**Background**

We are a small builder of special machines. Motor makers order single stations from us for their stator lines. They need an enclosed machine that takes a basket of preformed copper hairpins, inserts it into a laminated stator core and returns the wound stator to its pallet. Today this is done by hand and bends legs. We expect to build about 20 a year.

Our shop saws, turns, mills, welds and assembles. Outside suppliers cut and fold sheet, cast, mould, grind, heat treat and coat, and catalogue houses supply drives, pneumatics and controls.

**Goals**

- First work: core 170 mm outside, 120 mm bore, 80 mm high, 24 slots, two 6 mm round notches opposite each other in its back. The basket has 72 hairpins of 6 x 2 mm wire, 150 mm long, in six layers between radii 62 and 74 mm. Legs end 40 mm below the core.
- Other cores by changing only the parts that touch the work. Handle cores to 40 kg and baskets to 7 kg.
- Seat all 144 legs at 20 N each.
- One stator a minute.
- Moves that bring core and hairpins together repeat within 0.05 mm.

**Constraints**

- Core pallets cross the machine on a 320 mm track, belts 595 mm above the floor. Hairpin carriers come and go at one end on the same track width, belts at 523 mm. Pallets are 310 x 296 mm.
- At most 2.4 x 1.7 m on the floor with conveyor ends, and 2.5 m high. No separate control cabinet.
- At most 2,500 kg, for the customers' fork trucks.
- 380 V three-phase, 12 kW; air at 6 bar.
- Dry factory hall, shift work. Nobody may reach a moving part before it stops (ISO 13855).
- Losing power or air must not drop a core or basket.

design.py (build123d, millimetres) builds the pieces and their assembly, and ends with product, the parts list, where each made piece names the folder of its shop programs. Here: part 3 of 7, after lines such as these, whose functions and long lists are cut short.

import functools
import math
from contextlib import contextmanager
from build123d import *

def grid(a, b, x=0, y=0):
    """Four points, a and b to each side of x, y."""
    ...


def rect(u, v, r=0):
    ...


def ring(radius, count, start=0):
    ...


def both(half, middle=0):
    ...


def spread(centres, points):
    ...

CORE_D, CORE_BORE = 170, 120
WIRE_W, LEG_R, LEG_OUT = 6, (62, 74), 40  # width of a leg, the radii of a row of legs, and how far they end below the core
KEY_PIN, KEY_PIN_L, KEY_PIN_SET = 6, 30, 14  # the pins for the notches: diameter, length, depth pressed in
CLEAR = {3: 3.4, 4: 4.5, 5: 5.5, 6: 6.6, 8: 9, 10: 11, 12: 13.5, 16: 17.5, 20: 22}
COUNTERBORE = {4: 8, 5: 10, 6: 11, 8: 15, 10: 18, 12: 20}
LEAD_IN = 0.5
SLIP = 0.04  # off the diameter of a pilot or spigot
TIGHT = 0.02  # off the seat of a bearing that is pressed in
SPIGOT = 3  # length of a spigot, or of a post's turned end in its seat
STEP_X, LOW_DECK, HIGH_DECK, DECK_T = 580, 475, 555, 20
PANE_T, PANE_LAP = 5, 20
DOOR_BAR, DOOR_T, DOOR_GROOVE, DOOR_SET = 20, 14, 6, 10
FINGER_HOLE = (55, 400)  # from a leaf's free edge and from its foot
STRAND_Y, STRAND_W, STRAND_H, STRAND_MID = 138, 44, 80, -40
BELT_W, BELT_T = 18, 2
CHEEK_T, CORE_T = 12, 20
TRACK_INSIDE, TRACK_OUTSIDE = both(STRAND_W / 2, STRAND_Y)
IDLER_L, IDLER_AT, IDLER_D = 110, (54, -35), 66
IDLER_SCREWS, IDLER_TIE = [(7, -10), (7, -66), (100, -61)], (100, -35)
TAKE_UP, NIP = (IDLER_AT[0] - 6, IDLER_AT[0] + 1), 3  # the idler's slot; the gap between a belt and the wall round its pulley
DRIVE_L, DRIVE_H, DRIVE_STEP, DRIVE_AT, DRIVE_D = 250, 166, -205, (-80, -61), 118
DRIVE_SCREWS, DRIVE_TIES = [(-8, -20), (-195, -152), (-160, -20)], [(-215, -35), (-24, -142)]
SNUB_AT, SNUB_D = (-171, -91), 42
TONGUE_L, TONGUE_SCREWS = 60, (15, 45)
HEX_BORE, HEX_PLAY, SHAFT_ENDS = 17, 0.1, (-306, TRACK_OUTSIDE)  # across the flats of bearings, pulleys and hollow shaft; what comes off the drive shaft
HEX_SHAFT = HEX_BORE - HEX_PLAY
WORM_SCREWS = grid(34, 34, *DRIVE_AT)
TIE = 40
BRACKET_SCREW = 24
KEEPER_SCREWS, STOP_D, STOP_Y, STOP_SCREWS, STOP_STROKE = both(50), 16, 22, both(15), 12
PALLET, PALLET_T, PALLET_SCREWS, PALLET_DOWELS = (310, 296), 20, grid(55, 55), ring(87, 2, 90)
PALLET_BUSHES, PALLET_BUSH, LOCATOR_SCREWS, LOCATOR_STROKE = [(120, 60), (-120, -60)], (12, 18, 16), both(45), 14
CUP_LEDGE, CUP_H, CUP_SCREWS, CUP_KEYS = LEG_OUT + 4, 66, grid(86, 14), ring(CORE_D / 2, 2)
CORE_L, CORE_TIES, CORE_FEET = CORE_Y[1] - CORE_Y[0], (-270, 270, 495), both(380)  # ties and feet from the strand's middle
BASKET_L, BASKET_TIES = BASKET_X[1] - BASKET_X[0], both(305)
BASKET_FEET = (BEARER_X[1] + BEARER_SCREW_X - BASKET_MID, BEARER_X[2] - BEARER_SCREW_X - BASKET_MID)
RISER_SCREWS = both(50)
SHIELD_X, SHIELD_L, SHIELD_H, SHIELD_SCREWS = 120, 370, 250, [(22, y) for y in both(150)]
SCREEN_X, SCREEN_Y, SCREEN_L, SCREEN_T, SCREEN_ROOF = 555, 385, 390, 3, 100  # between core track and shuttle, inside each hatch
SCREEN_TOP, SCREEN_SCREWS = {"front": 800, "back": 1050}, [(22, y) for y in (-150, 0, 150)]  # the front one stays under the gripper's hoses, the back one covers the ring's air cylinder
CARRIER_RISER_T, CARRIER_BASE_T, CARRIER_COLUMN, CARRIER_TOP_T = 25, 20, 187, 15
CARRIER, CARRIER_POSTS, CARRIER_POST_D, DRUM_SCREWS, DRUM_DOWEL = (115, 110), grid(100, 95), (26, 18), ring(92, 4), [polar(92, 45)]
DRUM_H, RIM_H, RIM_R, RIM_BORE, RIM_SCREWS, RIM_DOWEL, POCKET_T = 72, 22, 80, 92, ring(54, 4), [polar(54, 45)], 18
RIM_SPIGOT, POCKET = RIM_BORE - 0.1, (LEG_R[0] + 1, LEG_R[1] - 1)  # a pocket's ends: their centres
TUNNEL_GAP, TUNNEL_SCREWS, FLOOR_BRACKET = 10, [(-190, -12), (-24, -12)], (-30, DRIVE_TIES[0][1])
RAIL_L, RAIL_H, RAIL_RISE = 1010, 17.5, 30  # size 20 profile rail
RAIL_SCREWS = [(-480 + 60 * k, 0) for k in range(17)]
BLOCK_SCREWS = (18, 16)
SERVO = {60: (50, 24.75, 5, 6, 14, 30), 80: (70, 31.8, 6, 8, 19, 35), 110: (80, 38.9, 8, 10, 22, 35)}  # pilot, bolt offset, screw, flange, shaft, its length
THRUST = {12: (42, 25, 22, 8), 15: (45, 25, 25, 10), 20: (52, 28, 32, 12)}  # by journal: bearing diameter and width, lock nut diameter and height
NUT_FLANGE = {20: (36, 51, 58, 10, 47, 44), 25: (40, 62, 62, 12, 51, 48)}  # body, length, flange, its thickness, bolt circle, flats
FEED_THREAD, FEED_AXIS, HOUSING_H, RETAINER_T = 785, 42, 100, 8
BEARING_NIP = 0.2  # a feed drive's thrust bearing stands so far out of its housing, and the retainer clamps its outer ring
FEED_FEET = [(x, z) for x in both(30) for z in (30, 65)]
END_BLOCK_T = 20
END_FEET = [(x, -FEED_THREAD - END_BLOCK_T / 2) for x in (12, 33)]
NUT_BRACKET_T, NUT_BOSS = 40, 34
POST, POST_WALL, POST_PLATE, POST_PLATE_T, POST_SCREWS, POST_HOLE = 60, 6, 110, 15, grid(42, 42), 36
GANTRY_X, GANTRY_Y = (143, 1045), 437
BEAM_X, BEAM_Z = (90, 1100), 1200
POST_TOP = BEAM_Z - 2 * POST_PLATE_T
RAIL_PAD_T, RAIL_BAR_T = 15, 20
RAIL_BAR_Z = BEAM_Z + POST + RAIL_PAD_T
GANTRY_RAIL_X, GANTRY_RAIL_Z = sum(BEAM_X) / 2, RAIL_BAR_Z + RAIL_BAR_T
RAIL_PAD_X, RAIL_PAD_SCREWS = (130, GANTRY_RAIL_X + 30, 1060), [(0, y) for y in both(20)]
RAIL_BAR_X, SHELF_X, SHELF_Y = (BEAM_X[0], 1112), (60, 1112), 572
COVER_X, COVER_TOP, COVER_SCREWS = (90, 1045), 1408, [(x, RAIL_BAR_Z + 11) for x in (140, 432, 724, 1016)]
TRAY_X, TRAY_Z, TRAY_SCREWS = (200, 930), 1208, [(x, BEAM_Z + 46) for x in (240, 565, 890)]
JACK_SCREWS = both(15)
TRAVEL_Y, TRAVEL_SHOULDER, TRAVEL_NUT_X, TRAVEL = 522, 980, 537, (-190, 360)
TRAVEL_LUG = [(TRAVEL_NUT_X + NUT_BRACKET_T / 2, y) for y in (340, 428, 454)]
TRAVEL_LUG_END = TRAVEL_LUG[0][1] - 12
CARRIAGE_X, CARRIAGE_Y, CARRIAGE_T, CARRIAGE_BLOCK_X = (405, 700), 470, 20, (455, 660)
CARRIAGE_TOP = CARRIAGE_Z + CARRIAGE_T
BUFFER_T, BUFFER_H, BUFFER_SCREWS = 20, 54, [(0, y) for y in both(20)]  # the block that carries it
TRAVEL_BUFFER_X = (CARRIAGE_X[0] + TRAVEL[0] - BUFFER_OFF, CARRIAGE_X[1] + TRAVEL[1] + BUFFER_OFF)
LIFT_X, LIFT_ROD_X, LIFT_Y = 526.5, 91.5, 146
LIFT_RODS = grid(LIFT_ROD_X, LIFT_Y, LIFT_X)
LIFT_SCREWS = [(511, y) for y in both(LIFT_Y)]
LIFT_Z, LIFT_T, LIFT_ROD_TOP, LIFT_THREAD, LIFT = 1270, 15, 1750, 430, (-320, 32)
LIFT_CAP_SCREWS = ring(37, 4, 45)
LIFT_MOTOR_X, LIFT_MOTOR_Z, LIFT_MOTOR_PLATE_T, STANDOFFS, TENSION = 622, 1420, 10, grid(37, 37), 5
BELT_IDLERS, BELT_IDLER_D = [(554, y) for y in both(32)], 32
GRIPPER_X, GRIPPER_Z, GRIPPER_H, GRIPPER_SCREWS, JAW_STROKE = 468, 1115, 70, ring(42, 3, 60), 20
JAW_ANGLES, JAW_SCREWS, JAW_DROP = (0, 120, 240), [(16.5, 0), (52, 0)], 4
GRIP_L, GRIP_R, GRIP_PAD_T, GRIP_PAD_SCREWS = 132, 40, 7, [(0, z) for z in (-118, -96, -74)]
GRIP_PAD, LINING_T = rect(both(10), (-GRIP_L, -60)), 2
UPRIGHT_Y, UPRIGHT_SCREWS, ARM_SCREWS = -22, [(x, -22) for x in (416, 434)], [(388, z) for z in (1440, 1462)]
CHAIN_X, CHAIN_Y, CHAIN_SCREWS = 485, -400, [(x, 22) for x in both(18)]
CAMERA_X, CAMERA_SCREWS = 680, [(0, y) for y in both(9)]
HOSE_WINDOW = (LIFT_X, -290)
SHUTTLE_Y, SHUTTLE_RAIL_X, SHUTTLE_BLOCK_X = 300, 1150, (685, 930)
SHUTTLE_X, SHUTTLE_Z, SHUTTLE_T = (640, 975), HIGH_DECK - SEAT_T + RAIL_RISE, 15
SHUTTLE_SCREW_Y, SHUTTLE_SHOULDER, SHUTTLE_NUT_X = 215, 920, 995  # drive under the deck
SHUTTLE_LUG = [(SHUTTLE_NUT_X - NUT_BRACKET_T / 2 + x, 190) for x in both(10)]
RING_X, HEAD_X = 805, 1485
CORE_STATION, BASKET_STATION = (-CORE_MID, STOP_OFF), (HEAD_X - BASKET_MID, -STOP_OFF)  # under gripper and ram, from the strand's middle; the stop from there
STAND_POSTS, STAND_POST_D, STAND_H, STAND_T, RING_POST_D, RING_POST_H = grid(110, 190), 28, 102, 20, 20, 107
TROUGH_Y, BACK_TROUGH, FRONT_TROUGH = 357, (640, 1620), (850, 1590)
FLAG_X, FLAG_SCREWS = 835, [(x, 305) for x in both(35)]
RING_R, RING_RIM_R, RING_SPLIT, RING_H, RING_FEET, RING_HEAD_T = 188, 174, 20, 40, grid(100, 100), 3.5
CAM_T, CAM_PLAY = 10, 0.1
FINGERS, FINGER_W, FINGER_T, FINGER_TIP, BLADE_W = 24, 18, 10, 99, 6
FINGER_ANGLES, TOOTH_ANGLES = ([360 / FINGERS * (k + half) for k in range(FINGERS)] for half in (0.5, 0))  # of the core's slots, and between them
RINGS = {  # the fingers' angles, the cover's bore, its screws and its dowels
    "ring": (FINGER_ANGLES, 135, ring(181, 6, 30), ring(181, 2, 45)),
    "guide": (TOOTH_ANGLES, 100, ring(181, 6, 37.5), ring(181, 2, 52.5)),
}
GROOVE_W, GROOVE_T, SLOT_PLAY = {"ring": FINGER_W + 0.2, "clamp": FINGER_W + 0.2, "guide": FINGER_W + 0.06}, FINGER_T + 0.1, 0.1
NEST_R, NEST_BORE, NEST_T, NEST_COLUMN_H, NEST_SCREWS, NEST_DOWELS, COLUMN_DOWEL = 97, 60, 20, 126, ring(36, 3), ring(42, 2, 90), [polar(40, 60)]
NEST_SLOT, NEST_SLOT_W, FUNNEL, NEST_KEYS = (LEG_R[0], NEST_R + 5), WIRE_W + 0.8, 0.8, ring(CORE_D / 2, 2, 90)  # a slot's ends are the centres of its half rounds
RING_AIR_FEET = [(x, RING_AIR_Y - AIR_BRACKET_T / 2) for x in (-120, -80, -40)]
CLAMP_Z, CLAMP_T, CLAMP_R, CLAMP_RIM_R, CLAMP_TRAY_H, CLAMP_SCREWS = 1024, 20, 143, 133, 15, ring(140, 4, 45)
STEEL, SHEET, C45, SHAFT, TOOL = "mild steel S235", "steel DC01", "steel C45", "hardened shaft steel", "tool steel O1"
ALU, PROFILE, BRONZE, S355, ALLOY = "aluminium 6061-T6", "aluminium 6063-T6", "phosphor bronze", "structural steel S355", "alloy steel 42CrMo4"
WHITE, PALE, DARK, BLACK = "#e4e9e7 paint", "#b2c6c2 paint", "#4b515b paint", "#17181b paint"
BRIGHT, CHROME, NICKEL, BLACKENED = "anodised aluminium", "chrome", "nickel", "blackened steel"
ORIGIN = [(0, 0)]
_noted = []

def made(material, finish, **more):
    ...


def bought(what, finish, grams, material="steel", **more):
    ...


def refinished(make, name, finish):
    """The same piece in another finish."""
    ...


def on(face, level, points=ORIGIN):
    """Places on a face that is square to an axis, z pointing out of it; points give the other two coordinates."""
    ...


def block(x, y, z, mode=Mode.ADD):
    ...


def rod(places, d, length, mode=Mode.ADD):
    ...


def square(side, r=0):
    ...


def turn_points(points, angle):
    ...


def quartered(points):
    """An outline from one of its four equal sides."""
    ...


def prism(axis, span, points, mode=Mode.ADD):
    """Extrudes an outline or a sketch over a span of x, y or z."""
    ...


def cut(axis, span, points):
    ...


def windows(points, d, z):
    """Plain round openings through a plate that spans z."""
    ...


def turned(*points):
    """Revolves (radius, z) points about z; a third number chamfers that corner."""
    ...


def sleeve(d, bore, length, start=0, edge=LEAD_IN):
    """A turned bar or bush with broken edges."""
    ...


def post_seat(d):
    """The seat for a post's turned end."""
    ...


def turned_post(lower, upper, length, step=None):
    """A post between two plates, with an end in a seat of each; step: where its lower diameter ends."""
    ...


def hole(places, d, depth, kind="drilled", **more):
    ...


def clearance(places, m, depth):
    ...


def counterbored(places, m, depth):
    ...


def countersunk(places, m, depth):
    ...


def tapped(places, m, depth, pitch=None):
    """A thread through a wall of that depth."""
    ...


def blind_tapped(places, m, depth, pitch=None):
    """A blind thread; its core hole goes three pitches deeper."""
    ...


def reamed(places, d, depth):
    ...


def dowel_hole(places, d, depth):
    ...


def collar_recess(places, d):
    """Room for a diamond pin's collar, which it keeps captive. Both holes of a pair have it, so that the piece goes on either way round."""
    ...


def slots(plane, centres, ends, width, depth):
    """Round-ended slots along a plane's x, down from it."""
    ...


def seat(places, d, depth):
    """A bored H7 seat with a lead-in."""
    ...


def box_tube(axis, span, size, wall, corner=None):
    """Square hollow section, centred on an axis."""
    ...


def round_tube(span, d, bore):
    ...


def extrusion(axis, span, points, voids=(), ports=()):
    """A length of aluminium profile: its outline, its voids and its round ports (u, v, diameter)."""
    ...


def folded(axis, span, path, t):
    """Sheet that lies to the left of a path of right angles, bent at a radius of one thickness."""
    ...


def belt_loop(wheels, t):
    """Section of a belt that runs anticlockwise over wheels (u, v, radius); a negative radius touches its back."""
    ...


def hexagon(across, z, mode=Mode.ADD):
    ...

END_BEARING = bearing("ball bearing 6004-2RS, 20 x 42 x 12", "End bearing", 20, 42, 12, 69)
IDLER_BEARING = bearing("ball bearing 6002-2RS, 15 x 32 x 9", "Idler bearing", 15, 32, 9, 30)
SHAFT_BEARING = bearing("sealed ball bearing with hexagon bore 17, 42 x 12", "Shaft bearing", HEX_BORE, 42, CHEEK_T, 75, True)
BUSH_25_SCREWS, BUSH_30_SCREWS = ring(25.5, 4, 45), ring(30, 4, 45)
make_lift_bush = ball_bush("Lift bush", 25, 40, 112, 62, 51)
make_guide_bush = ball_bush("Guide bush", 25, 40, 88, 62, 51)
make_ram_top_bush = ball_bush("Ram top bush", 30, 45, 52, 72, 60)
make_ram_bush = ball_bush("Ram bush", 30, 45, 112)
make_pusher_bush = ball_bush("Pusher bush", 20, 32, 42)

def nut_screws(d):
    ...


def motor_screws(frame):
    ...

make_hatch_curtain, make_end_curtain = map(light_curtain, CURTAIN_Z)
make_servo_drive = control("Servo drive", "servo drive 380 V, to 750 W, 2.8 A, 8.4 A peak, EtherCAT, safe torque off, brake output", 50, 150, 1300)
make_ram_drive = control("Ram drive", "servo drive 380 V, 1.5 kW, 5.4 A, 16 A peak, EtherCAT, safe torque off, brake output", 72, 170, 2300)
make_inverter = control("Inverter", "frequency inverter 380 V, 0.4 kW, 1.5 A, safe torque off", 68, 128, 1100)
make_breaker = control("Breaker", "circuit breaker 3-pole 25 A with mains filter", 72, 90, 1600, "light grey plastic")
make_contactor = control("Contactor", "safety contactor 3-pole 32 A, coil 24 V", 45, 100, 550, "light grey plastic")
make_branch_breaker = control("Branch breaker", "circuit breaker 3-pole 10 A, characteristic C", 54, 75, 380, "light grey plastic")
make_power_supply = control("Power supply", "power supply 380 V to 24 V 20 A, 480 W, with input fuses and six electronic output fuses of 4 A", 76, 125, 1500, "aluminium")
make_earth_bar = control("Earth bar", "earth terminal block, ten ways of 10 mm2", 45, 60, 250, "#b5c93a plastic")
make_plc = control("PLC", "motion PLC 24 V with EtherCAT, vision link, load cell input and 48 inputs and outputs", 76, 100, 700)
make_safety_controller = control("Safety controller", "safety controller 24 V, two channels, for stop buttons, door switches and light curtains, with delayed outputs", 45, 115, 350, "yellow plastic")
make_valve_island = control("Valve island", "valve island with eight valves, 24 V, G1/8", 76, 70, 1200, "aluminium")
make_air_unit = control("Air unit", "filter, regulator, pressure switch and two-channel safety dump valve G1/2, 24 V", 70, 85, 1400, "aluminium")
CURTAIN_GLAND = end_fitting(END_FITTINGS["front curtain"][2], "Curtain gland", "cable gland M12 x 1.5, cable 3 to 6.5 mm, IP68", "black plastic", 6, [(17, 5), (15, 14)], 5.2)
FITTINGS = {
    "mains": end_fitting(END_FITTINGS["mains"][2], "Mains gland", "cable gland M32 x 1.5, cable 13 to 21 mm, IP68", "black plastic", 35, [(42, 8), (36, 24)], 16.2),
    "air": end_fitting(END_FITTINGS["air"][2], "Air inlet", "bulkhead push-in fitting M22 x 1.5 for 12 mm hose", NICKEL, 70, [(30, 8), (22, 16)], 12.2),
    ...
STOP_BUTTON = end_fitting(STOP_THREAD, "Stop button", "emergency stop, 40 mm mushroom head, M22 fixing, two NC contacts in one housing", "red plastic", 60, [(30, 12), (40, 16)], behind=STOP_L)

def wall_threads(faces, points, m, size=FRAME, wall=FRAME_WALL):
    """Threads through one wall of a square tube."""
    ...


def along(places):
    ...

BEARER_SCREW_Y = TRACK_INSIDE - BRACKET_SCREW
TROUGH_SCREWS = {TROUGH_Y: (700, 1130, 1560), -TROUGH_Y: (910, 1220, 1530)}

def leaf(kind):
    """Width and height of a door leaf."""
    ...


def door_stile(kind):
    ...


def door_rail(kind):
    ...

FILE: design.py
def door_pane(kind):
    width, height = leaf(kind)
    edge = DOOR_BAR - DOOR_GROOVE
    block((edge + 1, width - edge - 1), both(PANE_T / 2), (edge, height - edge - 1.5))
    hole(on("+y", PANE_T / 2, [(width - FINGER_HOLE[0], FINGER_HOLE[1])]), 20, PANE_T)


@made(PROFILE, WHITE)
def make_side_door_stile():
    with BuildPart() as bar:
        door_stile("side")
    return bar.part


@made(PROFILE, WHITE)
def make_hatch_door_stile():
    with BuildPart() as bar:
        door_stile("hatch")
    return bar.part


@made(PROFILE, WHITE)
def make_end_door_stile():
    with BuildPart() as bar:
        door_stile("end")
    return bar.part


@made(PROFILE, WHITE)
def make_rear_door_stile():
    with BuildPart() as bar:
        door_stile("rear")
    return bar.part


@made(PROFILE, WHITE)
def make_side_door_rail():
    with BuildPart() as bar:
        door_rail("side")
    return bar.part


@made(PROFILE, WHITE)
def make_hatch_door_rail():
    with BuildPart() as bar:
        door_rail("hatch")
    return bar.part


@made(PROFILE, WHITE)
def make_end_door_rail():
    with BuildPart() as bar:
        door_rail("end")
    return bar.part


@made("PC", "clear")
def make_side_door_pane():
    with BuildPart() as pane:
        door_pane("side")
    return pane.part


@made("PC", "clear")
def make_hatch_door_pane():
    with BuildPart() as pane:
        door_pane("hatch")
    return pane.part


@made("PC", "clear")
def make_end_door_pane():
    with BuildPart() as pane:
        door_pane("end")
    return pane.part


@made("PC", "clear")
def make_rear_door_pane():
    with BuildPart() as pane:
        door_pane("rear")
    return pane.part


# ================================================================ conveyors
def t_slot(face, middle, way):
    """The outline of a T-slot in a side at u = face, going up that side (way 1) or down it (way -1)."""
    steps = [(0, -3), (2.5, -3), (2.5, -5), (7, -5), (7, 5), (2.5, 5), (2.5, 3), (0, 3)]
    return [(face - way * deep, middle + way * along_side) for deep, along_side in steps]


def strand(length, ties, feet, station):
    """The guide lip stands on the outside, toward +y; the belt returns through the void."""
    half, w = (length - IDLER_L - DRIVE_L) / 2, STRAND_W / 2
    section = [(-w, -STRAND_H, 1.5), (w, -STRAND_H, 1.5), *t_slot(w, -62, 1), *t_slot(w, -18, 1), (w, 8, 1.5), (w - 11, 8, 1.5), (w - 11, -BELT_T), (-w, -BELT_T, 1.5), *t_slot(-w, -18, -1), *t_slot(-w, -62, -1)]
    extrusion("x", both(half), section, voids=[rect(both(CORE_T / 2 + 0.2), (-74, -7), 1)])
    wall = w - CORE_T / 2
    either = lambda places: [(x, STRAND_MID) for x in sorted({side * x for x in places for side in (-1, 1)})]
    clearance(on("+y", w, either(ties)), 8, STRAND_W)
    clearance(on("+y", w, either([half - x for x in TONGUE_SCREWS])), 6, wall)
    tapped(on("+y", w, either(KEEPER_SCREWS)) + on("-y", -w, either([*feet, *(station[0] + x for x in LOCATOR_SCREWS), *(sum(station) + x for x in STOP_SCREWS)])), 6, wall)


@made(PROFILE, BRIGHT)
def make_core_strand():
    with BuildPart() as profile:
        strand(CORE_L, CORE_TIES, CORE_FEET, CORE_STATION)
    return profile.part


@made(PROFILE, BRIGHT)
def make_basket_strand():
    with BuildPart() as profile:
        strand(BASKET_L, BASKET_TIES, BASKET_FEET, BASKET_STATION)
    return profile.part


def track_tie():
    extrusion("y", both(TRACK_INSIDE), quartered([(TIE / 2, -TIE / 2, 3), *t_slot(TIE / 2, 0, 1)]), ports=[(0, 0, 6.8), *((u, v, 8) for u, v in grid(12.5, 12.5))])
    tapped(on("+y", TRACK_INSIDE) + on("-y", -TRACK_INSIDE), 8, 22)


@made(PROFILE, BRIGHT)
def make_track_tie():
    with BuildPart() as tie:
        track_tie()
    return tie.part


@made(PROFILE, BLACK)
def make_black_track_tie():
    with BuildPart() as tie:
        track_tie()
    return tie.part


def idler_cheek():
    """A screw from its end draws the idler's axle along the slot, and tightens and tracks the belt."""
    prism("y", both(CHEEK_T / 2), rect((0, IDLER_L), (-STRAND_H, -BELT_T), 2))
    slots(Plane.XZ.offset(CHEEK_T / 2), [(sum(TAKE_UP) / 2, IDLER_AT[1])], TAKE_UP, 15 + SLOT_PLAY, CHEEK_T)
    clearance(on("-x", 0, [(0, IDLER_AT[1])]), 5, TAKE_UP[0] - 6)
    clearance(on("+y", CHEEK_T / 2, [IDLER_TIE]), 8, CHEEK_T)


@made(ALU, BLACK)
def make_outer_idler_cheek():
    with BuildPart() as cheek:
        idler_cheek()
        tapped(on("+y", CHEEK_T / 2, IDLER_SCREWS), 5, CHEEK_T)
    return cheek.part


@made(ALU, BLACK)
def make_inner_idler_cheek():
    with BuildPart() as cheek:
        idler_cheek()
        clearance(on("+y", CHEEK_T / 2, IDLER_SCREWS), 5, CHEEK_T)
    return cheek.part


@made(ALU, BLACK)
def make_idler_wall():
    """Follows the belt closely, so that no finger gets into the nip."""
    with BuildPart() as wall:
        block((0, 25), both(CORE_T / 2), (-STRAND_H, -BELT_T))
        rod(on("+y", -CORE_T / 2, [(TAKE_UP[0], IDLER_AT[1])]), IDLER_D + 2 * (BELT_T + NIP), CORE_T, Mode.SUBTRACT)
        clearance(on("+y", CORE_T / 2, IDLER_SCREWS[:2]), 5, CORE_T)
        blind_tapped(on("-x", 0, [(0, z) for z in both(7, IDLER_AT[1])]), 5, 5)  # for the link to the next conveyor
    return wall.part


def tongue(end, nose):
    """Fills the belt's loop from the strand's end to the pulley, and reaches into the strand."""
    way = math.copysign(1, end - nose)
    prism("y", both(CORE_T / 2), [(nose, -66), (end + way * TONGUE_L, -66, 3), (end + way * TONGUE_L, -9, 3), (end, -9), (end, -BELT_T), (nose, -BELT_T)])
    tapped(on("+y", CORE_T / 2, [(end + way * x, STRAND_MID) for x in TONGUE_SCREWS]), 6, CORE_T)


@made(ALU, BLACK)
def make_idler_tongue():
    with BuildPart() as core:
        tongue(IDLER_L, IDLER_AT[0] + IDLER_D / 2 + 3)
        clearance(on("+y", CORE_T / 2, IDLER_SCREWS[2:]), 5, CORE_T)
        clearance(on("+y", CORE_T / 2, [IDLER_TIE]), 8, CORE_T)
    return core.part


@made(ALU, BLACK)
def make_drive_tongue():
    with BuildPart() as core:
        tongue(-DRIVE_L, DRIVE_AT[0] - DRIVE_D / 2 - 6)
        clearance(on("+y", CORE_T / 2, DRIVE_SCREWS[2:]), 5, CORE_T)
        clearance(on("+y", CORE_T / 2, DRIVE_TIES[:1]), 8, CORE_T)
    return core.part


def drive_cheek():
    prism("y", both(CHEEK_T / 2), [(-DRIVE_L, -STRAND_H, 2), (DRIVE_STEP, -STRAND_H, 3), (DRIVE_STEP, -DRIVE_H, 2), (0, -DRIVE_H, 2), (0, -BELT_T, 2), (-DRIVE_L, -BELT_T, 2)])
    hole(on("+y", CHEEK_T / 2, [DRIVE_AT]), 42 - TIGHT, CHEEK_T, "bored")
    reamed(on("+y", CHEEK_T / 2, [SNUB_AT]), 15, CHEEK_T)
    clearance(on("+y", CHEEK_T / 2, DRIVE_TIES), 8, CHEEK_T)


@made(ALU, BLACK)
def make_outer_drive_cheek():
    with BuildPart() as cheek:
        drive_cheek()
        tapped(on("+y", CHEEK_T / 2, DRIVE_SCREWS + TUNNEL_SCREWS), 5, CHEEK_T)
        tapped(on("+y", CHEEK_T / 2, WORM_SCREWS), 6, CHEEK_T)
    return cheek.part


@made(ALU, BLACK)
def make_inner_drive_cheek():
    with BuildPart() as cheek:
        drive_cheek()
        clearance(on("+y", CHEEK_T / 2, DRIVE_SCREWS), 5, CHEEK_T)
        tapped(on("+y", CHEEK_T / 2, [FLOOR_BRACKET]), 5, CHEEK_T)
    return cheek.part


@made(ALU, BLACK)
def make_drive_wall():
    """Closes the end and the underside, and follows the belt closely, so that no finger gets into the nip."""
    (x, z), r, inside = DRIVE_AT, DRIVE_D / 2 + BELT_T + NIP, DRIVE_STEP + 10
    lip, floor = x + 32, z - r + 1
    with BuildPart() as wall:
        prism("y", both(CORE_T / 2), [(0, -BELT_T, 2), (lip, -BELT_T), (lip, z), (x, z), (x, floor), (inside, floor, 5), (inside, -STRAND_H), (DRIVE_STEP, -STRAND_H), (DRIVE_STEP, -DRIVE_H, 2), (0, -DRIVE_H, 2)])
        rod(on("+y", -CORE_T / 2, [DRIVE_AT]), 2 * r, CORE_T, Mode.SUBTRACT)
        clearance(on("+y", CORE_T / 2, DRIVE_SCREWS[:2]), 5, CORE_T)
        clearance(on("+y", CORE_T / 2, DRIVE_TIES[1:]), 8, CORE_T)
    return wall.part


make_pale_outer_cheek = refinished(make_outer_drive_cheek, "Pale outer drive cheek", "#ccd6d4 paint")
make_pale_inner_cheek = refinished(make_inner_drive_cheek, "Pale inner drive cheek", "#ccd6d4 paint")
make_pale_drive_wall = refinished(make_drive_wall, "Pale drive wall", "#ccd6d4 paint")
PULLEY_W = CORE_T - 1


def roller(d):
    turned((14.5, -PULLEY_W / 2), (d / 2, -PULLEY_W / 2, 0.4), (d / 2, PULLEY_W / 2, 0.4), (16 - TIGHT / 2, PULLEY_W / 2, LEAD_IN), (16 - TIGHT / 2, -4.5), (14.5, -4.5))


@made(ALU, BRIGHT)
def make_idler_pulley():
    with BuildPart() as pulley:
        roller(IDLER_D)
    return pulley.part


@made(ALU, BRIGHT)
def make_snub_roller():
    """Leads the belt back into the strand."""
    with BuildPart() as pulley:
        roller(SNUB_D)
    return pulley.part


def roller_axle():
    """The bearing seats against its collar, and the collar against a cheek."""
    w = STRAND_W / 2
    turned((0, -w), (7.49, -w, LEAD_IN), (7.49, -CORE_T / 2), (10, -CORE_T / 2), (10, -4.5), (7.5 + TIGHT / 4, -4.5), (7.5 + TIGHT / 4, 5), (7.49, 7), (7.49, w, LEAD_IN), (0, w))


CHEEK_Y = (CORE_T + CHEEK_T) / 2


@made(C45, "bright steel")
def make_idler_axle():
    with BuildPart() as axle:
        roller_axle()
        tapped(on("-x", -7.5, [(0, z) for z in both(CHEEK_Y)]), 5, 15)
    return axle.part


@made(C45, "bright steel")
def make_snub_axle():
    with BuildPart() as axle:
        roller_axle()
    return axle.part


@made(ALU, BRIGHT)
def make_drive_pulley():
    r, w = DRIVE_D / 2, PULLEY_W / 2
    with BuildPart() as pulley:
        turned((0, -CORE_T / 2), (13, -CORE_T / 2), (13, -w), (r, -w, 0.4), (r, w, 0.4), (13, w), (13, CORE_T / 2), (0, CORE_T / 2))
        hexagon(HEX_BORE, both(CORE_T / 2), Mode.SUBTRACT)
    return pulley.part


@made(C45, "bright steel")
def make_drive_shaft():
    """Its flats are ground to slide through bearings, pulleys and the gear motor's hollow shaft."""
    with BuildPart() as shaft:
        _noted.append({"kind": "stock", "axis": "z", "span": SHAFT_ENDS, "section": {"type": "hex", "af": HEX_BORE}})
        hexagon(HEX_SHAFT, SHAFT_ENDS)
        blind_tapped(on("-z", SHAFT_ENDS[0]) + on("+z", SHAFT_ENDS[1]), 6, 16)
    return shaft.part

@made(STEEL, BLACKENED)
def make_shaft_cap():
    with BuildPart() as cap:
        rod(on("+z", 0), 26, 3)
        clearance(on("+z", 3), 6, 3)
    return cap.part


@made(ALU, WHITE)
def make_shaft_sleeve():
    """Covers the shaft between the strands and spaces its inner bearings."""
    half = TRACK_INSIDE
    with BuildPart() as tube:
        turned((10, -half), (13, -half), (13, 1 - half), (23, 1 - half, 1), (23, half - 1, 1), (13, half - 1), (13, half), (10, half))
    return tube.part


@made(ALU, WHITE)
def make_sleeve_collar():
    with BuildPart() as collar:
        sleeve(64, 46 - 2 * TIGHT, 8)
    return collar.part


def conveyor_belt(length):
    drive, snub = (length + DRIVE_AT[0], DRIVE_AT[1], DRIVE_D / 2), (length + SNUB_AT[0], SNUB_AT[1], -SNUB_D / 2)
    prism("y", both(BELT_W / 2), belt_loop([(*IDLER_AT, IDLER_D / 2), snub, drive], BELT_T))


@bought("antistatic conveyor belt 18 x 2, welded endless in place, 3.0 m", "#d9d9cf plastic", 125, "rubber", flexible=True)
def make_core_belt():
    with BuildPart() as belt:
        conveyor_belt(CORE_L)
    return belt.part


@bought("antistatic conveyor belt 18 x 2, welded endless in place, 2.6 m", "#d9d9cf plastic", 106, "rubber", flexible=True)
def make_basket_belt():
    with BuildPart() as belt:
        conveyor_belt(BASKET_L)
    return belt.part


@made(ALU, BRIGHT)
def make_track_bracket():
    leg, t = 55, 6
    with BuildPart() as angle:
        extrusion("x", both(15), [(0, 0), (40, 0), (40, t, 1), (t, t, 3), (t, leg, 1), (0, leg)])
        clearance(on("+z", t, [(0, BRACKET_SCREW)]) + on("+y", t, [(0, STRAND_H + STRAND_MID)]), 6, t)
    return angle.part


@made(ALU, BRIGHT)
def make_track_riser():
    with BuildPart() as bar:
        block(both(TRACK_OUTSIDE - 5), both(TIE / 2), (0, TIE))
        counterbored(on("+z", TIE, along(RISER_SCREWS)), 8, TIE)
        blind_tapped(on("+z", TIE, along(both(BEARER_SCREW_Y))), 6, 16)
    return bar.part


KEEPER_Z, KEEPER_REACH = PALLET_T + 1, 34


@made(ALU, WHITE)
def make_pallet_keeper():
    """Reaches over the pallet, so that it stays down when the work is lifted off."""
    with BuildPart() as keeper:
        prism("x", both(80), [(0, -54), (12, -54), (12, KEEPER_Z + 15), (-KEEPER_REACH, KEEPER_Z + 15), (-KEEPER_REACH, KEEPER_Z), (0, KEEPER_Z)])
        counterbored(on("+y", 12, [(x, STRAND_MID) for x in KEEPER_SCREWS]), 6, 12)
    return keeper.part


@made(ALU, DARK)
def make_pallet():
    with BuildPart() as pallet:
        prism("z", (0, PALLET_T), rect(both(PALLET[0] / 2), both(PALLET[1] / 2), 12))
        windows(ORIGIN, 90, (0, PALLET_T))
        tapped(on("+z", PALLET_T, PALLET_SCREWS + CUP_SCREWS), 6, PALLET_T)
        dowel_hole(on("+z", PALLET_T, PALLET_BUSHES), PALLET_BUSH[1], PALLET_T)
        dowel_hole(on("+z", PALLET_T, PALLET_DOWELS), 8, PALLET_T)
    return pallet.part


CUP_NOTCH = rect((70, 110), both(22))


@made(ALU, "#33373e paint")
def make_core_cup():
    """The core stands on its ledge, keyed by two pins; a finished stator's legs hang free inside."""
    bore, ledge = CORE_D / 2 + 0.2, LEG_R[1] + 3
    with BuildPart() as cup:
        turned((ledge, 0), (106, 0, 1), (106, 14, 1), (96, 14), (96, CUP_H, 1), (bore, CUP_H, 2), (bore, CUP_LEDGE), (ledge, CUP_LEDGE, 1))
        for angle in range(0, 360, 90):
            cut("z", (CUP_LEDGE, CUP_H), turn_points(CUP_NOTCH, angle))
        counterbored(on("+z", CUP_LEDGE, CUP_SCREWS), 6, CUP_LEDGE)
        reamed(on("+z", CUP_LEDGE, PALLET_DOWELS), 8, CUP_LEDGE)
        collar_recess(on("-z", 0, PALLET_DOWELS), 8)
        dowel_hole(on("+z", CUP_LEDGE, CUP_KEYS), KEY_PIN, KEY_PIN_SET + 2)
    return cup.part


@made(SHEET, PALE)
def make_track_shield():
    with BuildPart() as shield:
        folded("y", both(SHIELD_L / 2), [(-20, SHIELD_H), (0, SHIELD_H), (0, 0), (40, 0)], 2)
        clearance(on("+z", 2, SHIELD_SCREWS), 6, 2)
    return shield.part


def hatch_screen(side):
    """Its roof reaches toward the shuttle, and lengthens the way of an arm over it."""
    high = SCREEN_TOP[side] - LOW_DECK
    folded("y", both(SCREEN_L / 2), [(-SCREEN_ROOF, high), (0, high), (0, 0), (40, 0)], SCREEN_T)
    clearance(on("+z", SCREEN_T, SCREEN_SCREWS), 6, SCREEN_T)


@made(SHEET, PALE)
def make_front_hatch_screen():
    with BuildPart() as screen:
        hatch_screen("front")
    return screen.part


@made(SHEET, PALE)
def make_back_hatch_screen():
    with BuildPart() as screen:
        hatch_screen("back")
    return screen.part


# ---------------------------------------------------------------- the carrier that brings the hairpin basket
@made(STEEL, DARK)
def make_carrier_riser():
    with BuildPart() as plate:
        prism("z", (0, CARRIER_RISER_T), rect(both(150), both(122), 8))
        windows(ORIGIN, 110, (0, CARRIER_RISER_T))
        clearance(on("+z", CARRIER_RISER_T, PALLET_SCREWS), 6, CARRIER_RISER_T)
        reamed(on("+z", CARRIER_RISER_T, PALLET_DOWELS), 8, CARRIER_RISER_T)
    return plate.part


def carrier_plate(t):
    prism("z", (0, t), rect(both(CARRIER[0]), both(CARRIER[1]), 6))


@made(ALU, PALE)
def make_carrier_base():
    with BuildPart() as plate:
        carrier_plate(CARRIER_BASE_T)
        windows(ORIGIN, 90, (0, CARRIER_BASE_T))
        clearance(on("+z", CARRIER_BASE_T, PALLET_SCREWS), 6, CARRIER_BASE_T)
        counterbored(on("-z", 0, CARRIER_POSTS), 8, CARRIER_BASE_T)
        seat(on("+z", CARRIER_BASE_T, CARRIER_POSTS), post_seat(CARRIER_POST_D[0]), SPIGOT)
        reamed(on("+z", CARRIER_BASE_T, PALLET_DOWELS), 8, CARRIER_BASE_T)
    return plate.part


@made(ALU, PALE)
def make_carrier_top():
    with BuildPart() as plate:
        carrier_plate(CARRIER_TOP_T)
        seat(on("+z", CARRIER_TOP_T), 90, CARRIER_TOP_T)
        counterbored(on("+z", CARRIER_TOP_T, CARRIER_POSTS), 8, CARRIER_TOP_T)
        tapped(on("+z", CARRIER_TOP_T, DRUM_SCREWS), 5, CARRIER_TOP_T)
        seat(on("-z", 0, CARRIER_POSTS), post_seat(CARRIER_POST_D[1]), SPIGOT)
        dowel_hole(on("+z", CARRIER_TOP_T, DRUM_DOWEL), 6, CARRIER_TOP_T)
    return plate.part


@made(ALU, PALE)
def make_carrier_ring():
    with BuildPart() as flange:
        sleeve(180, 120.8, 15, edge=1)
        countersunk(on("+z", 15, PALLET_SCREWS), 6, 15)
        tapped(on("+x", 90, [(0, 7.5)]), 6, 31)
    return flange.part


COLUMN_WINDOW = rect(both(14), (45, 150), 8)


@made(ALU, "#7f918f paint")
def make_carrier_column():
    with BuildPart() as column:
        round_tube((0, CARRIER_COLUMN), 120, 104)
        for axis in "xy":
            cut(axis, both(70), COLUMN_WINDOW)
        hole(on("+x", 60, [(0, 7.5)]), 6, 9)  # for the set screw's end
    return column.part


@made(C45, PALE)
def make_carrier_post():
    with BuildPart() as post:
        blind_tapped(turned_post(*CARRIER_POST_D, CARRIER_COLUMN, 60), 8, 20)
    return post.part


@made(ALU, "#7f918f paint")
def make_basket_drum():
    with BuildPart() as drum:
        turned((38, -6), (45 - SLIP / 2, -6, LEAD_IN), (45 - SLIP / 2, 0), (100, 0, LEAD_IN), (100, 10, LEAD_IN), (84, 10), (84, 20, LEAD_IN), (68, 20), (68, DRUM_H, LEAD_IN), (RIM_SPIGOT / 2, DRUM_H), (RIM_SPIGOT / 2, DRUM_H + 6, LEAD_IN), (38, DRUM_H + 6))
        blind_tapped(on("+z", DRUM_H, RIM_SCREWS), 5, 12)
        countersunk(on("+z", 10, DRUM_SCREWS), 5, 10)
        reamed(on("+z", 10, DRUM_DOWEL), 6, 10)
        dowel_hole(on("+z", DRUM_H, RIM_DOWEL), 6, 12)
    return drum.part


def leg_slots(top, depth, ends):
    """A slot for each row of legs, with a funnel at its mouth; ends: the radii of the centres of its half rounds."""
    for width, deep, taper in ((NEST_SLOT_W, depth, 0), (NEST_SLOT_W + 2 * FUNNEL, FUNNEL, 45)):
        with BuildSketch(Plane.XY.offset(top)) as plan:
            with PolarLocations(sum(ends) / 2, FINGERS, FINGER_ANGLES[0]):
                SlotCenterToCenter(ends[1] - ends[0], width)
        extrude(plan.sketch, deep, dir=(0, 0, -1), taper=taper, mode=Mode.SUBTRACT)


@made(BRONZE, "#8a7a5c paint")
def make_basket_rim():
    """The basket stands in it, the legs of one slot in each pocket."""
    with BuildPart() as rim:
        sleeve(2 * RIM_R, RIM_BORE, RIM_H, edge=1)
        leg_slots(RIM_H, POCKET_T, POCKET)
        reamed(on("+z", RIM_H, RIM_DOWEL), 6, RIM_H)
        countersunk(on("+z", RIM_H, RIM_SCREWS), 5, RIM_H)
    return rim.part


# ================================================================ feed drives of gantry and shuttle: z along the screw, mounted on -y
FEED_WINDOW, FEED_WINDOW_T = rect(both(19), (42, 88), 7), 32  # for the coupling's key


@made(ALU, PALE)
def make_feed_housing():
    d, width = THRUST[20][:2]
    with BuildPart() as housing:
        block(both(FEED_AXIS), both(FEED_AXIS), (BEARING_NIP, HOUSING_H))
        hole(on("+z", HOUSING_H), 44, HOUSING_H - BEARING_NIP)
        seat(on("-z", BEARING_NIP), d, width - BEARING_NIP)
        seat(on("+z", HOUSING_H), SERVO[80][0], 4)
        blind_tapped(on("+z", HOUSING_H, motor_screws(80)) + on("-z", BEARING_NIP, motor_screws(80)), 6, 14)
        blind_tapped(on("-y", -FEED_AXIS, FEED_FEET), 8, 16)
        cut("x", (-FEED_AXIS, FEED_WINDOW_T - FEED_AXIS), FEED_WINDOW)
    return housing.part


@made(STEEL, BLACKENED)
def make_feed_retainer():
    with BuildPart() as plate:
        prism("z", (0, RETAINER_T), square(2 * FEED_AXIS - 2, 5))
        windows(ORIGIN, 44, (0, RETAINER_T))
        clearance(on("-z", 0, motor_screws(80)), 6, RETAINER_T)
    return plate.part


@made(ALU, PALE)
def make_end_block():
    with BuildPart() as support:
        block(both(FEED_AXIS), (-FEED_AXIS, 30), (-END_BLOCK_T, 0))
        hole(on("+z", 0), 36, END_BLOCK_T)
        seat(on("+z", 0), 42 - TIGHT, 13)
        blind_tapped(on("-y", -FEED_AXIS, [(x, z + FEED_THREAD) for x, z in END_FEET]), 8, 16)
    return support.part


def nut_seat():
    seat(on("-z", 0), NUT_FLANGE[25][0], NUT_BRACKET_T)
    blind_tapped(on("-z", 0, nut_screws(25)), 6, 16)


TRAVEL_Z, TRAVEL_WEB = GANTRY_RAIL_Z + FEED_AXIS, -40


@made(ALU, PALE)
def make_travel_nut_bracket():
    r, ledge, end = NUT_BOSS, CARRIAGE_TOP - TRAVEL_Z, TRAVEL_LUG_END - TRAVEL_Y
    with BuildPart() as bracket:
        prism("z", (0, NUT_BRACKET_T), [(r, -r), (r, r), (end, r), (end, ledge), (TRAVEL_WEB, ledge, 6), (TRAVEL_WEB, -r)])
        nut_seat()
        counterbored(on("+y", r, [(y - TRAVEL_Y, x - TRAVEL_NUT_X) for x, y in TRAVEL_LUG]), 8, r - ledge)
    return bracket.part


SHUTTLE_SCREW_Z, SHUTTLE_WEB = HIGH_DECK - DECK_T - FEED_AXIS, both(14, SHUTTLE_LUG[0][1] - SHUTTLE_SCREW_Y)


@made(ALU, PALE)
def make_shuttle_nut_bracket():
    r, top, lug = NUT_BOSS, SHUTTLE_SCREW_Z - SHUTTLE_Z, SHUTTLE_WEB
    with BuildPart() as bracket:
        prism("z", (0, NUT_BRACKET_T), [(lug[0], r), (r, r), (r, -r), (lug[1], -r, 6), (lug[1], top), (lug[0], top)])
        nut_seat()
        blind_tapped(on("-y", top, [(y - SHUTTLE_SCREW_Y, SHUTTLE_NUT_X - x) for x, y in SHUTTLE_LUG]), 8, 22)
    return bracket.part


# ================================================================ gantry
def post_holes(deck):
    return [(0, deck + POST_PLATE_T + 75), (0, POST_TOP - 32)]


def post(deck, top, openings=()):
    box_tube("z", (deck + POST_PLATE_T, top), POST, POST_WALL)
    if openings:
        hole(on("-y", -POST / 2, openings), POST_HOLE, POST_WALL)


@made(STEEL, PALE, inside=BLACK)
def make_long_gantry_post():
    with BuildPart() as tube:
        post(LOW_DECK, POST_TOP, post_holes(LOW_DECK))
    return tube.part


@made(STEEL, PALE, inside=BLACK)
def make_short_gantry_post():
    with BuildPart() as tube:
        post(HIGH_DECK, POST_TOP, post_holes(HIGH_DECK))
    return tube.part


def post_plate():
    prism("z", (0, POST_PLATE_T), square(POST_PLATE, 4))
    windows(ORIGIN, POST_HOLE, (0, POST_PLATE_T))


@made(STEEL, PALE)
def make_post_plate():
    with BuildPart() as plate:
        post_plate()
        clearance(on("+z", POST_PLATE_T, POST_SCREWS), 10, POST_PLATE_T)
    return plate.part


@made(STEEL, PALE)
def make_beam_foot():
    with BuildPart() as plate:
        post_plate()
        tapped(on("+z", POST_PLATE_T, POST_SCREWS), 10, POST_PLATE_T)
        blind_tapped(on("-y", -POST_PLATE / 2, [(x, POST_PLATE_T / 2) for x in JACK_SCREWS]), 5, 12)
    return plate.part


@made(STEEL, PALE)
def make_jack_block():
    """On the gantry it carries the set screw by which the frame is shifted on a back post; the one on the bridge is for a setting jig."""
    with BuildPart() as jack:
        block(both(27), (-12, 0), (-24, 7.5))
        counterbored(on("-y", -12, along(JACK_SCREWS)), 5, 12)
        tapped(on("-y", -12, [(0, -15)]), 8, 12)
    return jack.part


@made(STEEL, PALE)
def make_gantry_beam():
    with BuildPart() as tube:
        box_tube("x", (BEAM_X[0] + 3, BEAM_X[1] - 3), POST, POST_WALL)
        wall_threads(["-y", "+y"], [(x, z - BEAM_Z - POST / 2) for x, z in TRAY_SCREWS], 5, POST, POST_WALL)
    return tube.part


@made(STEEL, PALE)
def make_gantry_tie():
    with BuildPart() as tube:
        box_tube("y", both(GANTRY_Y - POST / 2), POST, POST_WALL)
        hole(on("-z", -POST / 2), 6, POST_WALL)  # vent
    return tube.part


@made(STEEL, PALE)
def make_beam_cap():
    with BuildPart() as cap:
        prism("x", (0, 3), square(POST - 2, 7))
    return cap.part


@made(STEEL, PALE)
def make_rail_pad():
    with BuildPart() as pad:
        prism("z", (0, RAIL_PAD_T), rect(both(36), both(POST / 2), 2))
        tapped(on("+z", RAIL_PAD_T, RAIL_PAD_SCREWS), 8, RAIL_PAD_T)
        edge = [(x, RAIL_PAD_T / 2) for x in JACK_SCREWS]
        blind_tapped(on("-y", -POST / 2, edge) + on("+y", POST / 2, edge), 5, 10)  # for a setting jig
    return pad.part


RAIL_BAR_SCREWS = spread(along(RAIL_PAD_X), RAIL_PAD_SCREWS)


def rail_bar(x, width):
    block(x, (-POST / 2 - 2, width), (0, RAIL_BAR_T))
    counterbored(on("+z", RAIL_BAR_T, RAIL_BAR_SCREWS), 8, RAIL_BAR_T)
    tapped(on("+z", RAIL_BAR_T, spread([(GANTRY_RAIL_X, 0)], RAIL_SCREWS)), 5, RAIL_BAR_T)


@made(STEEL, PALE)
def make_rail_bar():
    with BuildPart() as bar:
        rail_bar(RAIL_BAR_X, POST / 2 + 2)
    return bar.part


def on_shelf(points):
    return [(TRAVEL_SHOULDER + z, TRAVEL_Y - GANTRY_Y + x) for x, z in points]


@made(STEEL, PALE)
def make_drive_shelf():
    with BuildPart() as bar:
        rail_bar(SHELF_X, SHELF_Y - GANTRY_Y)
        tapped(on("+z", RAIL_BAR_T, spread(along(TRAVEL_BUFFER_X), BUFFER_SCREWS)), 6, RAIL_BAR_T)
        counterbored(on("-z", 0, on_shelf(FEED_FEET + END_FEET)), 8, RAIL_BAR_T)
        blind_tapped(on("+y", SHELF_Y - GANTRY_Y, [(x, z - RAIL_BAR_Z) for x, z in COVER_SCREWS]), 4, 10)
    return bar.part


@made(SHEET, "#a3c3bf paint", inside=DARK)
def make_screw_cover():
    with BuildPart() as cover:
        folded("x", COVER_X, [(CARRIAGE_Y + 4, COVER_TOP - 2), (SHELF_Y, COVER_TOP - 2), (SHELF_Y, RAIL_BAR_Z + 2)], 2)
        clearance(on("+y", SHELF_Y + 2, COVER_SCREWS), 4, 2)
    return cover.part


@made(SHEET, "#a3c3bf paint")
def make_cover_end():
    with BuildPart() as plate:
        prism("x", (0, 2), [(CARRIAGE_Y + 4, GANTRY_RAIL_Z + 1), (SHELF_Y, GANTRY_RAIL_Z + 1), (SHELF_Y, COVER_TOP - 2, 2), (CARRIAGE_Y + 4, COVER_TOP - 2)])
    return plate.part


@made(SHEET, PALE)
def make_cable_tray():
    face = -GANTRY_Y - POST / 2
    with BuildPart() as tray:
        folded("x", TRAY_X, [(face - 100, TRAY_Z + 30), (face - 100, TRAY_Z), (face, TRAY_Z), (face, BEAM_Z + POST - 4)], 2)
        clearance(on("-y", face - 2, TRAY_SCREWS), 5, 2)
    return tray.part


CARRIAGE_BLOCKS = [(x, y) for x in CARRIAGE_BLOCK_X for y in both(GANTRY_Y)]


@made(ALU, DARK)
def make_carriage_plate():
    t = CARRIAGE_T
    with BuildPart() as plate:
        prism("z", (0, t), rect(CARRIAGE_X, both(CARRIAGE_Y), 4))
        windows(LIFT_SCREWS, 38, (0, t))
        windows([HOSE_WINDOW], POST_HOLE, (0, t))
        seat(on("-z", 0, LIFT_RODS), 40, t)
        tapped(on("+z", t, spread(LIFT_RODS, BUSH_25_SCREWS)), 5, t)
        counterbored(on("+z", t, spread(CARRIAGE_BLOCKS, grid(*BLOCK_SCREWS))), 5, t)
        counterbored(on("+z", t, spread([(CAMERA_X, 0)], CAMERA_SCREWS)), 4, t)
        tapped(on("+z", t, spread(LIFT_SCREWS, LIFT_CAP_SCREWS) + spread([(LIFT_MOTOR_X, 0)], STANDOFFS) + UPRIGHT_SCREWS + spread([(CHAIN_X, CHAIN_Y)], CHAIN_SCREWS)), 5, t)
        tapped(on("+z", t, TRAVEL_LUG + BELT_IDLERS), 8, t)
    return plate.part


@made(ALU, DARK)
def make_lift_plate():
    with BuildPart() as plate:
        prism("z", (0, LIFT_T), rect((CARRIAGE_X[0], 645), both(185), 8))
        seat(on("-z", 0, LIFT_SCREWS), NUT_FLANGE[20][0], LIFT_T)
        tapped(on("+z", LIFT_T, spread(LIFT_SCREWS, nut_screws(20))), 6, LIFT_T)
        clearance(on("+z", LIFT_T, LIFT_RODS), 8, LIFT_T)
        counterbored(on("+z", LIFT_T, spread([(GRIPPER_X, 0)], GRIPPER_SCREWS)), 8, LIFT_T)
    return plate.part


def guide_rod(d, length, m):
    sleeve(d, 0, length, edge=1)
    blind_tapped(on("-z", 0) + on("+z", length), m, 2.5 * m)


@made(SHAFT, CHROME)
def make_lift_rod():
    with BuildPart() as shaft:
        guide_rod(25, LIFT_ROD_TOP - LIFT_Z - LIFT_T, 8)
    return shaft.part


@made(ALU, BRIGHT)
def make_tie_bar():
    with BuildPart() as bar:
        prism("z", (0, 10), rect(both(LIFT_ROD_X + 18), both(15), 4))
        clearance(on("+z", 10, along(both(LIFT_ROD_X))), 8, 10)
    return bar.part


LIFT_CAP_FLAT = rect((38, 60), both(36))


@made(ALU, WHITE)
def make_lift_bearing_cap():
    d, width = THRUST[15][:2]
    with BuildPart() as cap:
        turned((d / 2, 0, LEAD_IN), (45, 0, LEAD_IN), (45, 14, LEAD_IN), (31, 14), (31, width + 6, 1), (17, width + 6), (17, width), (d / 2, width))
        for angle in (0, 180):
            cut("z", (0, 14), turn_points(LIFT_CAP_FLAT, angle))
        counterbored(on("+z", 14, LIFT_CAP_SCREWS), 5, 14)
    return cap.part


@made(ALU, BRIGHT)
def make_motor_standoff():
    with BuildPart() as spacer:
        round_tube((0, LIFT_MOTOR_Z - CARRIAGE_TOP), 10, 6)
    return spacer.part


@made(ALU, DARK)
def make_lift_motor_plate():
    t = LIFT_MOTOR_PLATE_T
    with BuildPart() as plate:
        prism("z", (0, t), rect(both(46 + TENSION), both(46), 5))
        seat(on("+z", t), SERVO[60][0], t)
        tapped(on("+z", t, motor_screws(60)), 5, t)
        slots(Plane.XY.offset(t), STANDOFFS, both(TENSION), CLEAR[5], t)  # to tighten the belt
    return plate.part


@made(ALU, DARK)
def make_gripper_spacer():
    length = LIFT_Z - GRIPPER_Z - GRIPPER_H
    with BuildPart() as spacer:
        sleeve(108, 60, length, edge=1)
        clearance(on("+z", length, GRIPPER_SCREWS), 8, length)
    return spacer.part


@made(C45, BLACKENED)
def make_grip_finger():
    with BuildPart() as finger:
        prism("y", both(12.5), [(10, 0), (58, 0), (58, -12), (GRIP_R, -12, 2), (GRIP_R, -GRIP_L), (24, -GRIP_L), (24, -12, 2), (10, -12)])
        clearance(on("+z", 0, JAW_SCREWS), 5, 12)
        tapped(on("+x", GRIP_R, GRIP_PAD_SCREWS), 4, GRIP_R - 24)
    return finger.part


@made(ALU, BRIGHT)
def make_grip_pad():
    with BuildPart() as pad:
        prism("x", (GRIP_R, GRIP_R + GRIP_PAD_T), GRIP_PAD)
        counterbored(on("+x", GRIP_R + GRIP_PAD_T, GRIP_PAD_SCREWS), 4, GRIP_PAD_T)
    return pad.part


@made("rubber NBR", "#cfdde0 plastic")
def make_grip_lining():
    """At a friction of 0.6 the gripper holds 1.8 kN, four times a core of 40 kg as it is lifted."""
    face = GRIP_R + GRIP_PAD_T + LINING_T
    with BuildPart() as lining:
        prism("x", (face - LINING_T, face), GRIP_PAD)
        hole(on("+x", face, GRIP_PAD_SCREWS), COUNTERBORE[4], LINING_T)
    return lining.part


@made(ALU, PALE)
def make_chain_upright():
    edge = CARRIAGE_X[0]
    with BuildPart() as plate:
        prism("y", both(6, UPRIGHT_Y), [(edge - 62, CARRIAGE_TOP - 10, 2), (edge - 2, CARRIAGE_TOP - 10), (edge - 2, CARRIAGE_TOP), (edge + 40, CARRIAGE_TOP), (edge + 40, CARRIAGE_TOP + 14), (edge - 2, CARRIAGE_TOP + 14), (edge - 2, 1552, 2), (edge - 62, 1552, 2)])
        rod(on("+y", UPRIGHT_Y - 6, [(edge - 32, CARRIAGE_TOP + 20)]), 34, 12, Mode.SUBTRACT)
        clearance(on("+z", CARRIAGE_TOP + 14, UPRIGHT_SCREWS), 5, 14)
        clearance(on("+y", UPRIGHT_Y + 6, ARM_SCREWS), 5, 12)
    return plate.part


ARM_Z = (ARM_SCREWS[0][1] + ARM_SCREWS[1][1]) / 2
ARM_RECESS, ARM_RECESS_T = rect((-345, UPRIGHT_Y - 36), both(17, ARM_Z), 7), 14


@made(ALU, PALE)
def make_chain_arm():
    x, z = ARM_SCREWS[0][0], both(21, ARM_Z)
    with BuildPart() as arm:
        block(both(10, x), (-333, UPRIGHT_Y - 6), z)
        cut("x", (x - 10, x - 10 + ARM_RECESS_T), ARM_RECESS)
        blind_tapped(on("+y", UPRIGHT_Y - 6, ARM_SCREWS), 5, 16)
    return arm.part


@made(SHEET, "#c9dbdc paint")
def make_chain_bracket():
    with BuildPart() as bracket:
        folded("x", both(36), [(-130, 78), (0, 78), (0, 0), (36, 0)], 2)
        clearance(on("+z", 2, CHAIN_SCREWS), 5, 2)
    return bracket.part


@made(SHEET, "#c9dbdc paint")
def make_chain_gusset():
    with BuildPart() as gusset:
        prism("x", both(1), [(0, 14), (0, 78, 2), (-120, 78), (-120, 74), (-4, 14)])
    return gusset.part


# ================================================================ shuttle
SHUTTLE_BLOCKS = [(x, y) for x in SHUTTLE_BLOCK_X for y in both(SHUTTLE_Y)]


@made(S355, DARK)
def make_shuttle_plate():
    t, y = SHUTTLE_T, SHUTTLE_Y + 26
    with BuildPart() as plate:
        prism("z", (0, t), rect(SHUTTLE_X, both(y), 8))
        prism("z", (0, t), rect((RING_X, SHUTTLE_NUT_X + 4), both(20, SHUTTLE_LUG[0][1]), 5))  # tongue for the nut bracket
        cut("z", (0, t), rect(both(95, RING_X), both(135), 10))
        counterbored(on("+z", t, spread(SHUTTLE_BLOCKS, grid(*BLOCK_SCREWS))), 5, t)
        counterbored(on("+z", t, SHUTTLE_LUG) + on("-z", 0, spread([(RING_X, 0)], STAND_POSTS)), 8, t)
        seat(on("+z", t, spread([(RING_X, 0)], STAND_POSTS)), post_seat(STAND_POST_D), SPIGOT)
        tapped(on("+z", t, [(FLAG_X + x, side * y) for x, y in FLAG_SCREWS for side in (-1, 1)]), 5, t)
    return plate.part


@made(ALU, "#d3dedb paint")
def make_chain_plate():
    with BuildPart() as plate:
        prism("z", (0, 10), rect(both(50), (285, TROUGH_Y + 20), 3))
        counterbored(on("+z", 10, FLAG_SCREWS), 5, 10)
    return plate.part


def trough(y, span):
    half = [(22, 0, 1), (22, 9), (19.5, 9), (19.5, 13), (22, 13), (22, 19), (19.5, 19), (19.5, 23), (22, 23), (22, 29, 1), (16.5, 29, 1), (16.5, 4, 1)]
    extrusion("x", span, half + [(-u, v, *r) for u, v, *r in reversed(half)])
    clearance(on("+z", 4, along(TROUGH_SCREWS[y])), 6, 4)


@made(PROFILE, "#c5d4d0 paint")
def make_back_trough():
    with BuildPart() as channel:
        trough(TROUGH_Y, BACK_TROUGH)
    return channel.part


@made(PROFILE, "#c5d4d0 paint")
def make_front_trough():
    with BuildPart() as channel:
        trough(-TROUGH_Y, FRONT_TROUGH)
    return channel.part


BUFFER_Z, BUFFER_NOTCH = RAIL_RISE + 8, rect(both(11), (-10, RAIL_H + 2), 3.5)


@made(ALU, "#c5d4d0 paint")
def make_buffer_block():
    """On the gantry it stands astride the rail beside the screw."""
    with BuildPart() as stop:
        block(both(BUFFER_T / 2), both(29), (0, BUFFER_H))
        cut("x", both(BUFFER_T / 2), BUFFER_NOTCH)
        counterbored(on("+z", BUFFER_H, BUFFER_SCREWS), 6, BUFFER_H)
        tapped(on("+x", BUFFER_T / 2, [(0, BUFFER_Z)]), 8, BUFFER_T)
    return stop.part


@made(C45, "#8d9496 paint")
def make_stand_post():
    with BuildPart() as post:
        blind_tapped(turned_post(STAND_POST_D, STAND_POST_D, STAND_H), 8, 20)
    return post.part


@made(C45, CHROME)
def make_ring_post():
    with BuildPart() as post:
        blind_tapped(turned_post(RING_POST_D, RING_POST_D, RING_POST_H), 6, 15)
    return post.part


@made(STEEL, DARK)
def make_stand_plate():
    with BuildPart() as plate:
        prism("z", (0, STAND_T), rect(both(132), both(212), 8))
        counterbored(on("+z", STAND_T, STAND_POSTS) + on("-z", 0, NEST_SCREWS), 8, STAND_T)
        counterbored(on("-z", 0, RING_FEET), 6, STAND_T)
        counterbored(on("-z", 0, RING_AIR_FEET), 5, STAND_T)
        tapped(on("+z", STAND_T, grid(50, 170)), 8, STAND_T)  # for lifting eyes
        seat(on("+z", STAND_T), 40, STAND_T)
        seat(on("-z", 0, STAND_POSTS), post_seat(STAND_POST_D), SPIGOT)
        seat(on("+z", STAND_T, RING_FEET), post_seat(RING_POST_D), SPIGOT)
        reamed(on("+z", STAND_T, COLUMN_DOWEL), 8, STAND_T)
    return plate.part


@made(ALU, BRIGHT)
def make_nest_column():
    """Its spigot centres both discs and the pilot; dowels clock it to the stand, and the discs to it."""
    top, tip, spigot = NEST_COLUMN_H, NEST_COLUMN_H + 2 * NEST_T + 4, (NEST_BORE - SLIP) / 2
    with BuildPart() as column:
        turned((0, -8), (20 - SLIP / 2, -8, LEAD_IN), (20 - SLIP / 2, 0), (52, 0, 1), (52, top, 1), (spigot, top), (spigot, tip, LEAD_IN), (0, tip))
        blind_tapped(on("-z", 0, NEST_SCREWS), 8, 18)
        blind_tapped(on("+z", tip), 12, 26)
        dowel_hole(on("+z", top, NEST_DOWELS), 6, 12)
        dowel_hole(on("-z", 0, COLUMN_DOWEL), 8, 14)
    return column.part


@made(C45, BLACKENED)
def make_nest_disc():
    """The core stands on two of these, keyed by the upper one's pins; the legs come down through their slots."""
    with BuildPart() as disc:
        sleeve(2 * NEST_R, NEST_BORE, NEST_T)
        leg_slots(NEST_T, NEST_T, NEST_SLOT)
        reamed(on("+z", NEST_T, NEST_DOWELS), 6, NEST_T)
        dowel_hole(on("+z", NEST_T, NEST_KEYS), KEY_PIN, NEST_T)
        tapped(on("+z", NEST_T, ring(45, 4, 45)), 6, NEST_T)  # to jack it off its dowels
    return disc.part


@made("brass C360", "brass")
def make_core_pilot():
    with BuildPart() as pilot:
        turned((NEST_BORE / 2, 0, LEAD_IN), (CORE_BORE / 2 - 0.05, 0, LEAD_IN), (CORE_BORE / 2 - 0.05, 10, 3), (42, 10), (42, 5), (NEST_BORE / 2, 5))
    return pilot.part


@made(C45, CHROME)
def make_pilot_cap():
    with BuildPart() as cap:
        rod(on("+z", 0), 83.6, 6)
        clearance(on("+z", 6), 12, 6)
    return cap.part


# ================================================================ finger rings: z = 0 under the tray, the lever toward +x
CAM_Z = RING_SPLIT - CAM_T - CAM_PLAY
TRAYS = {"ring": (RING_R, RING_RIM_R, 106, RING_SPLIT, 54), "clamp": (CLAMP_R + 4, CLAMP_RIM_R, 102, CLAMP_TRAY_H, 38)}  # radius, rim, bore, height, half the gap


def tray(radius, rim, inner, height, gap):
    """A dish in which the cam turns, open at both ends of x for the levers."""
    floor = height - CAM_T - CAM_PLAY
    turned((inner, 0), (radius, 0), (radius, height), (rim, height), (rim, floor), (inner, floor))
    block(both(radius + 1), both(gap), (floor, height), Mode.SUBTRACT)


def ring_tray(kind):
    _, _, cover_screws, dowels = RINGS[kind]
    tray(*TRAYS["ring"])
    tapped(on("+z", RING_SPLIT, cover_screws), 5, RING_SPLIT)
    dowel_hole(on("+z", RING_SPLIT, dowels), 6, RING_SPLIT)
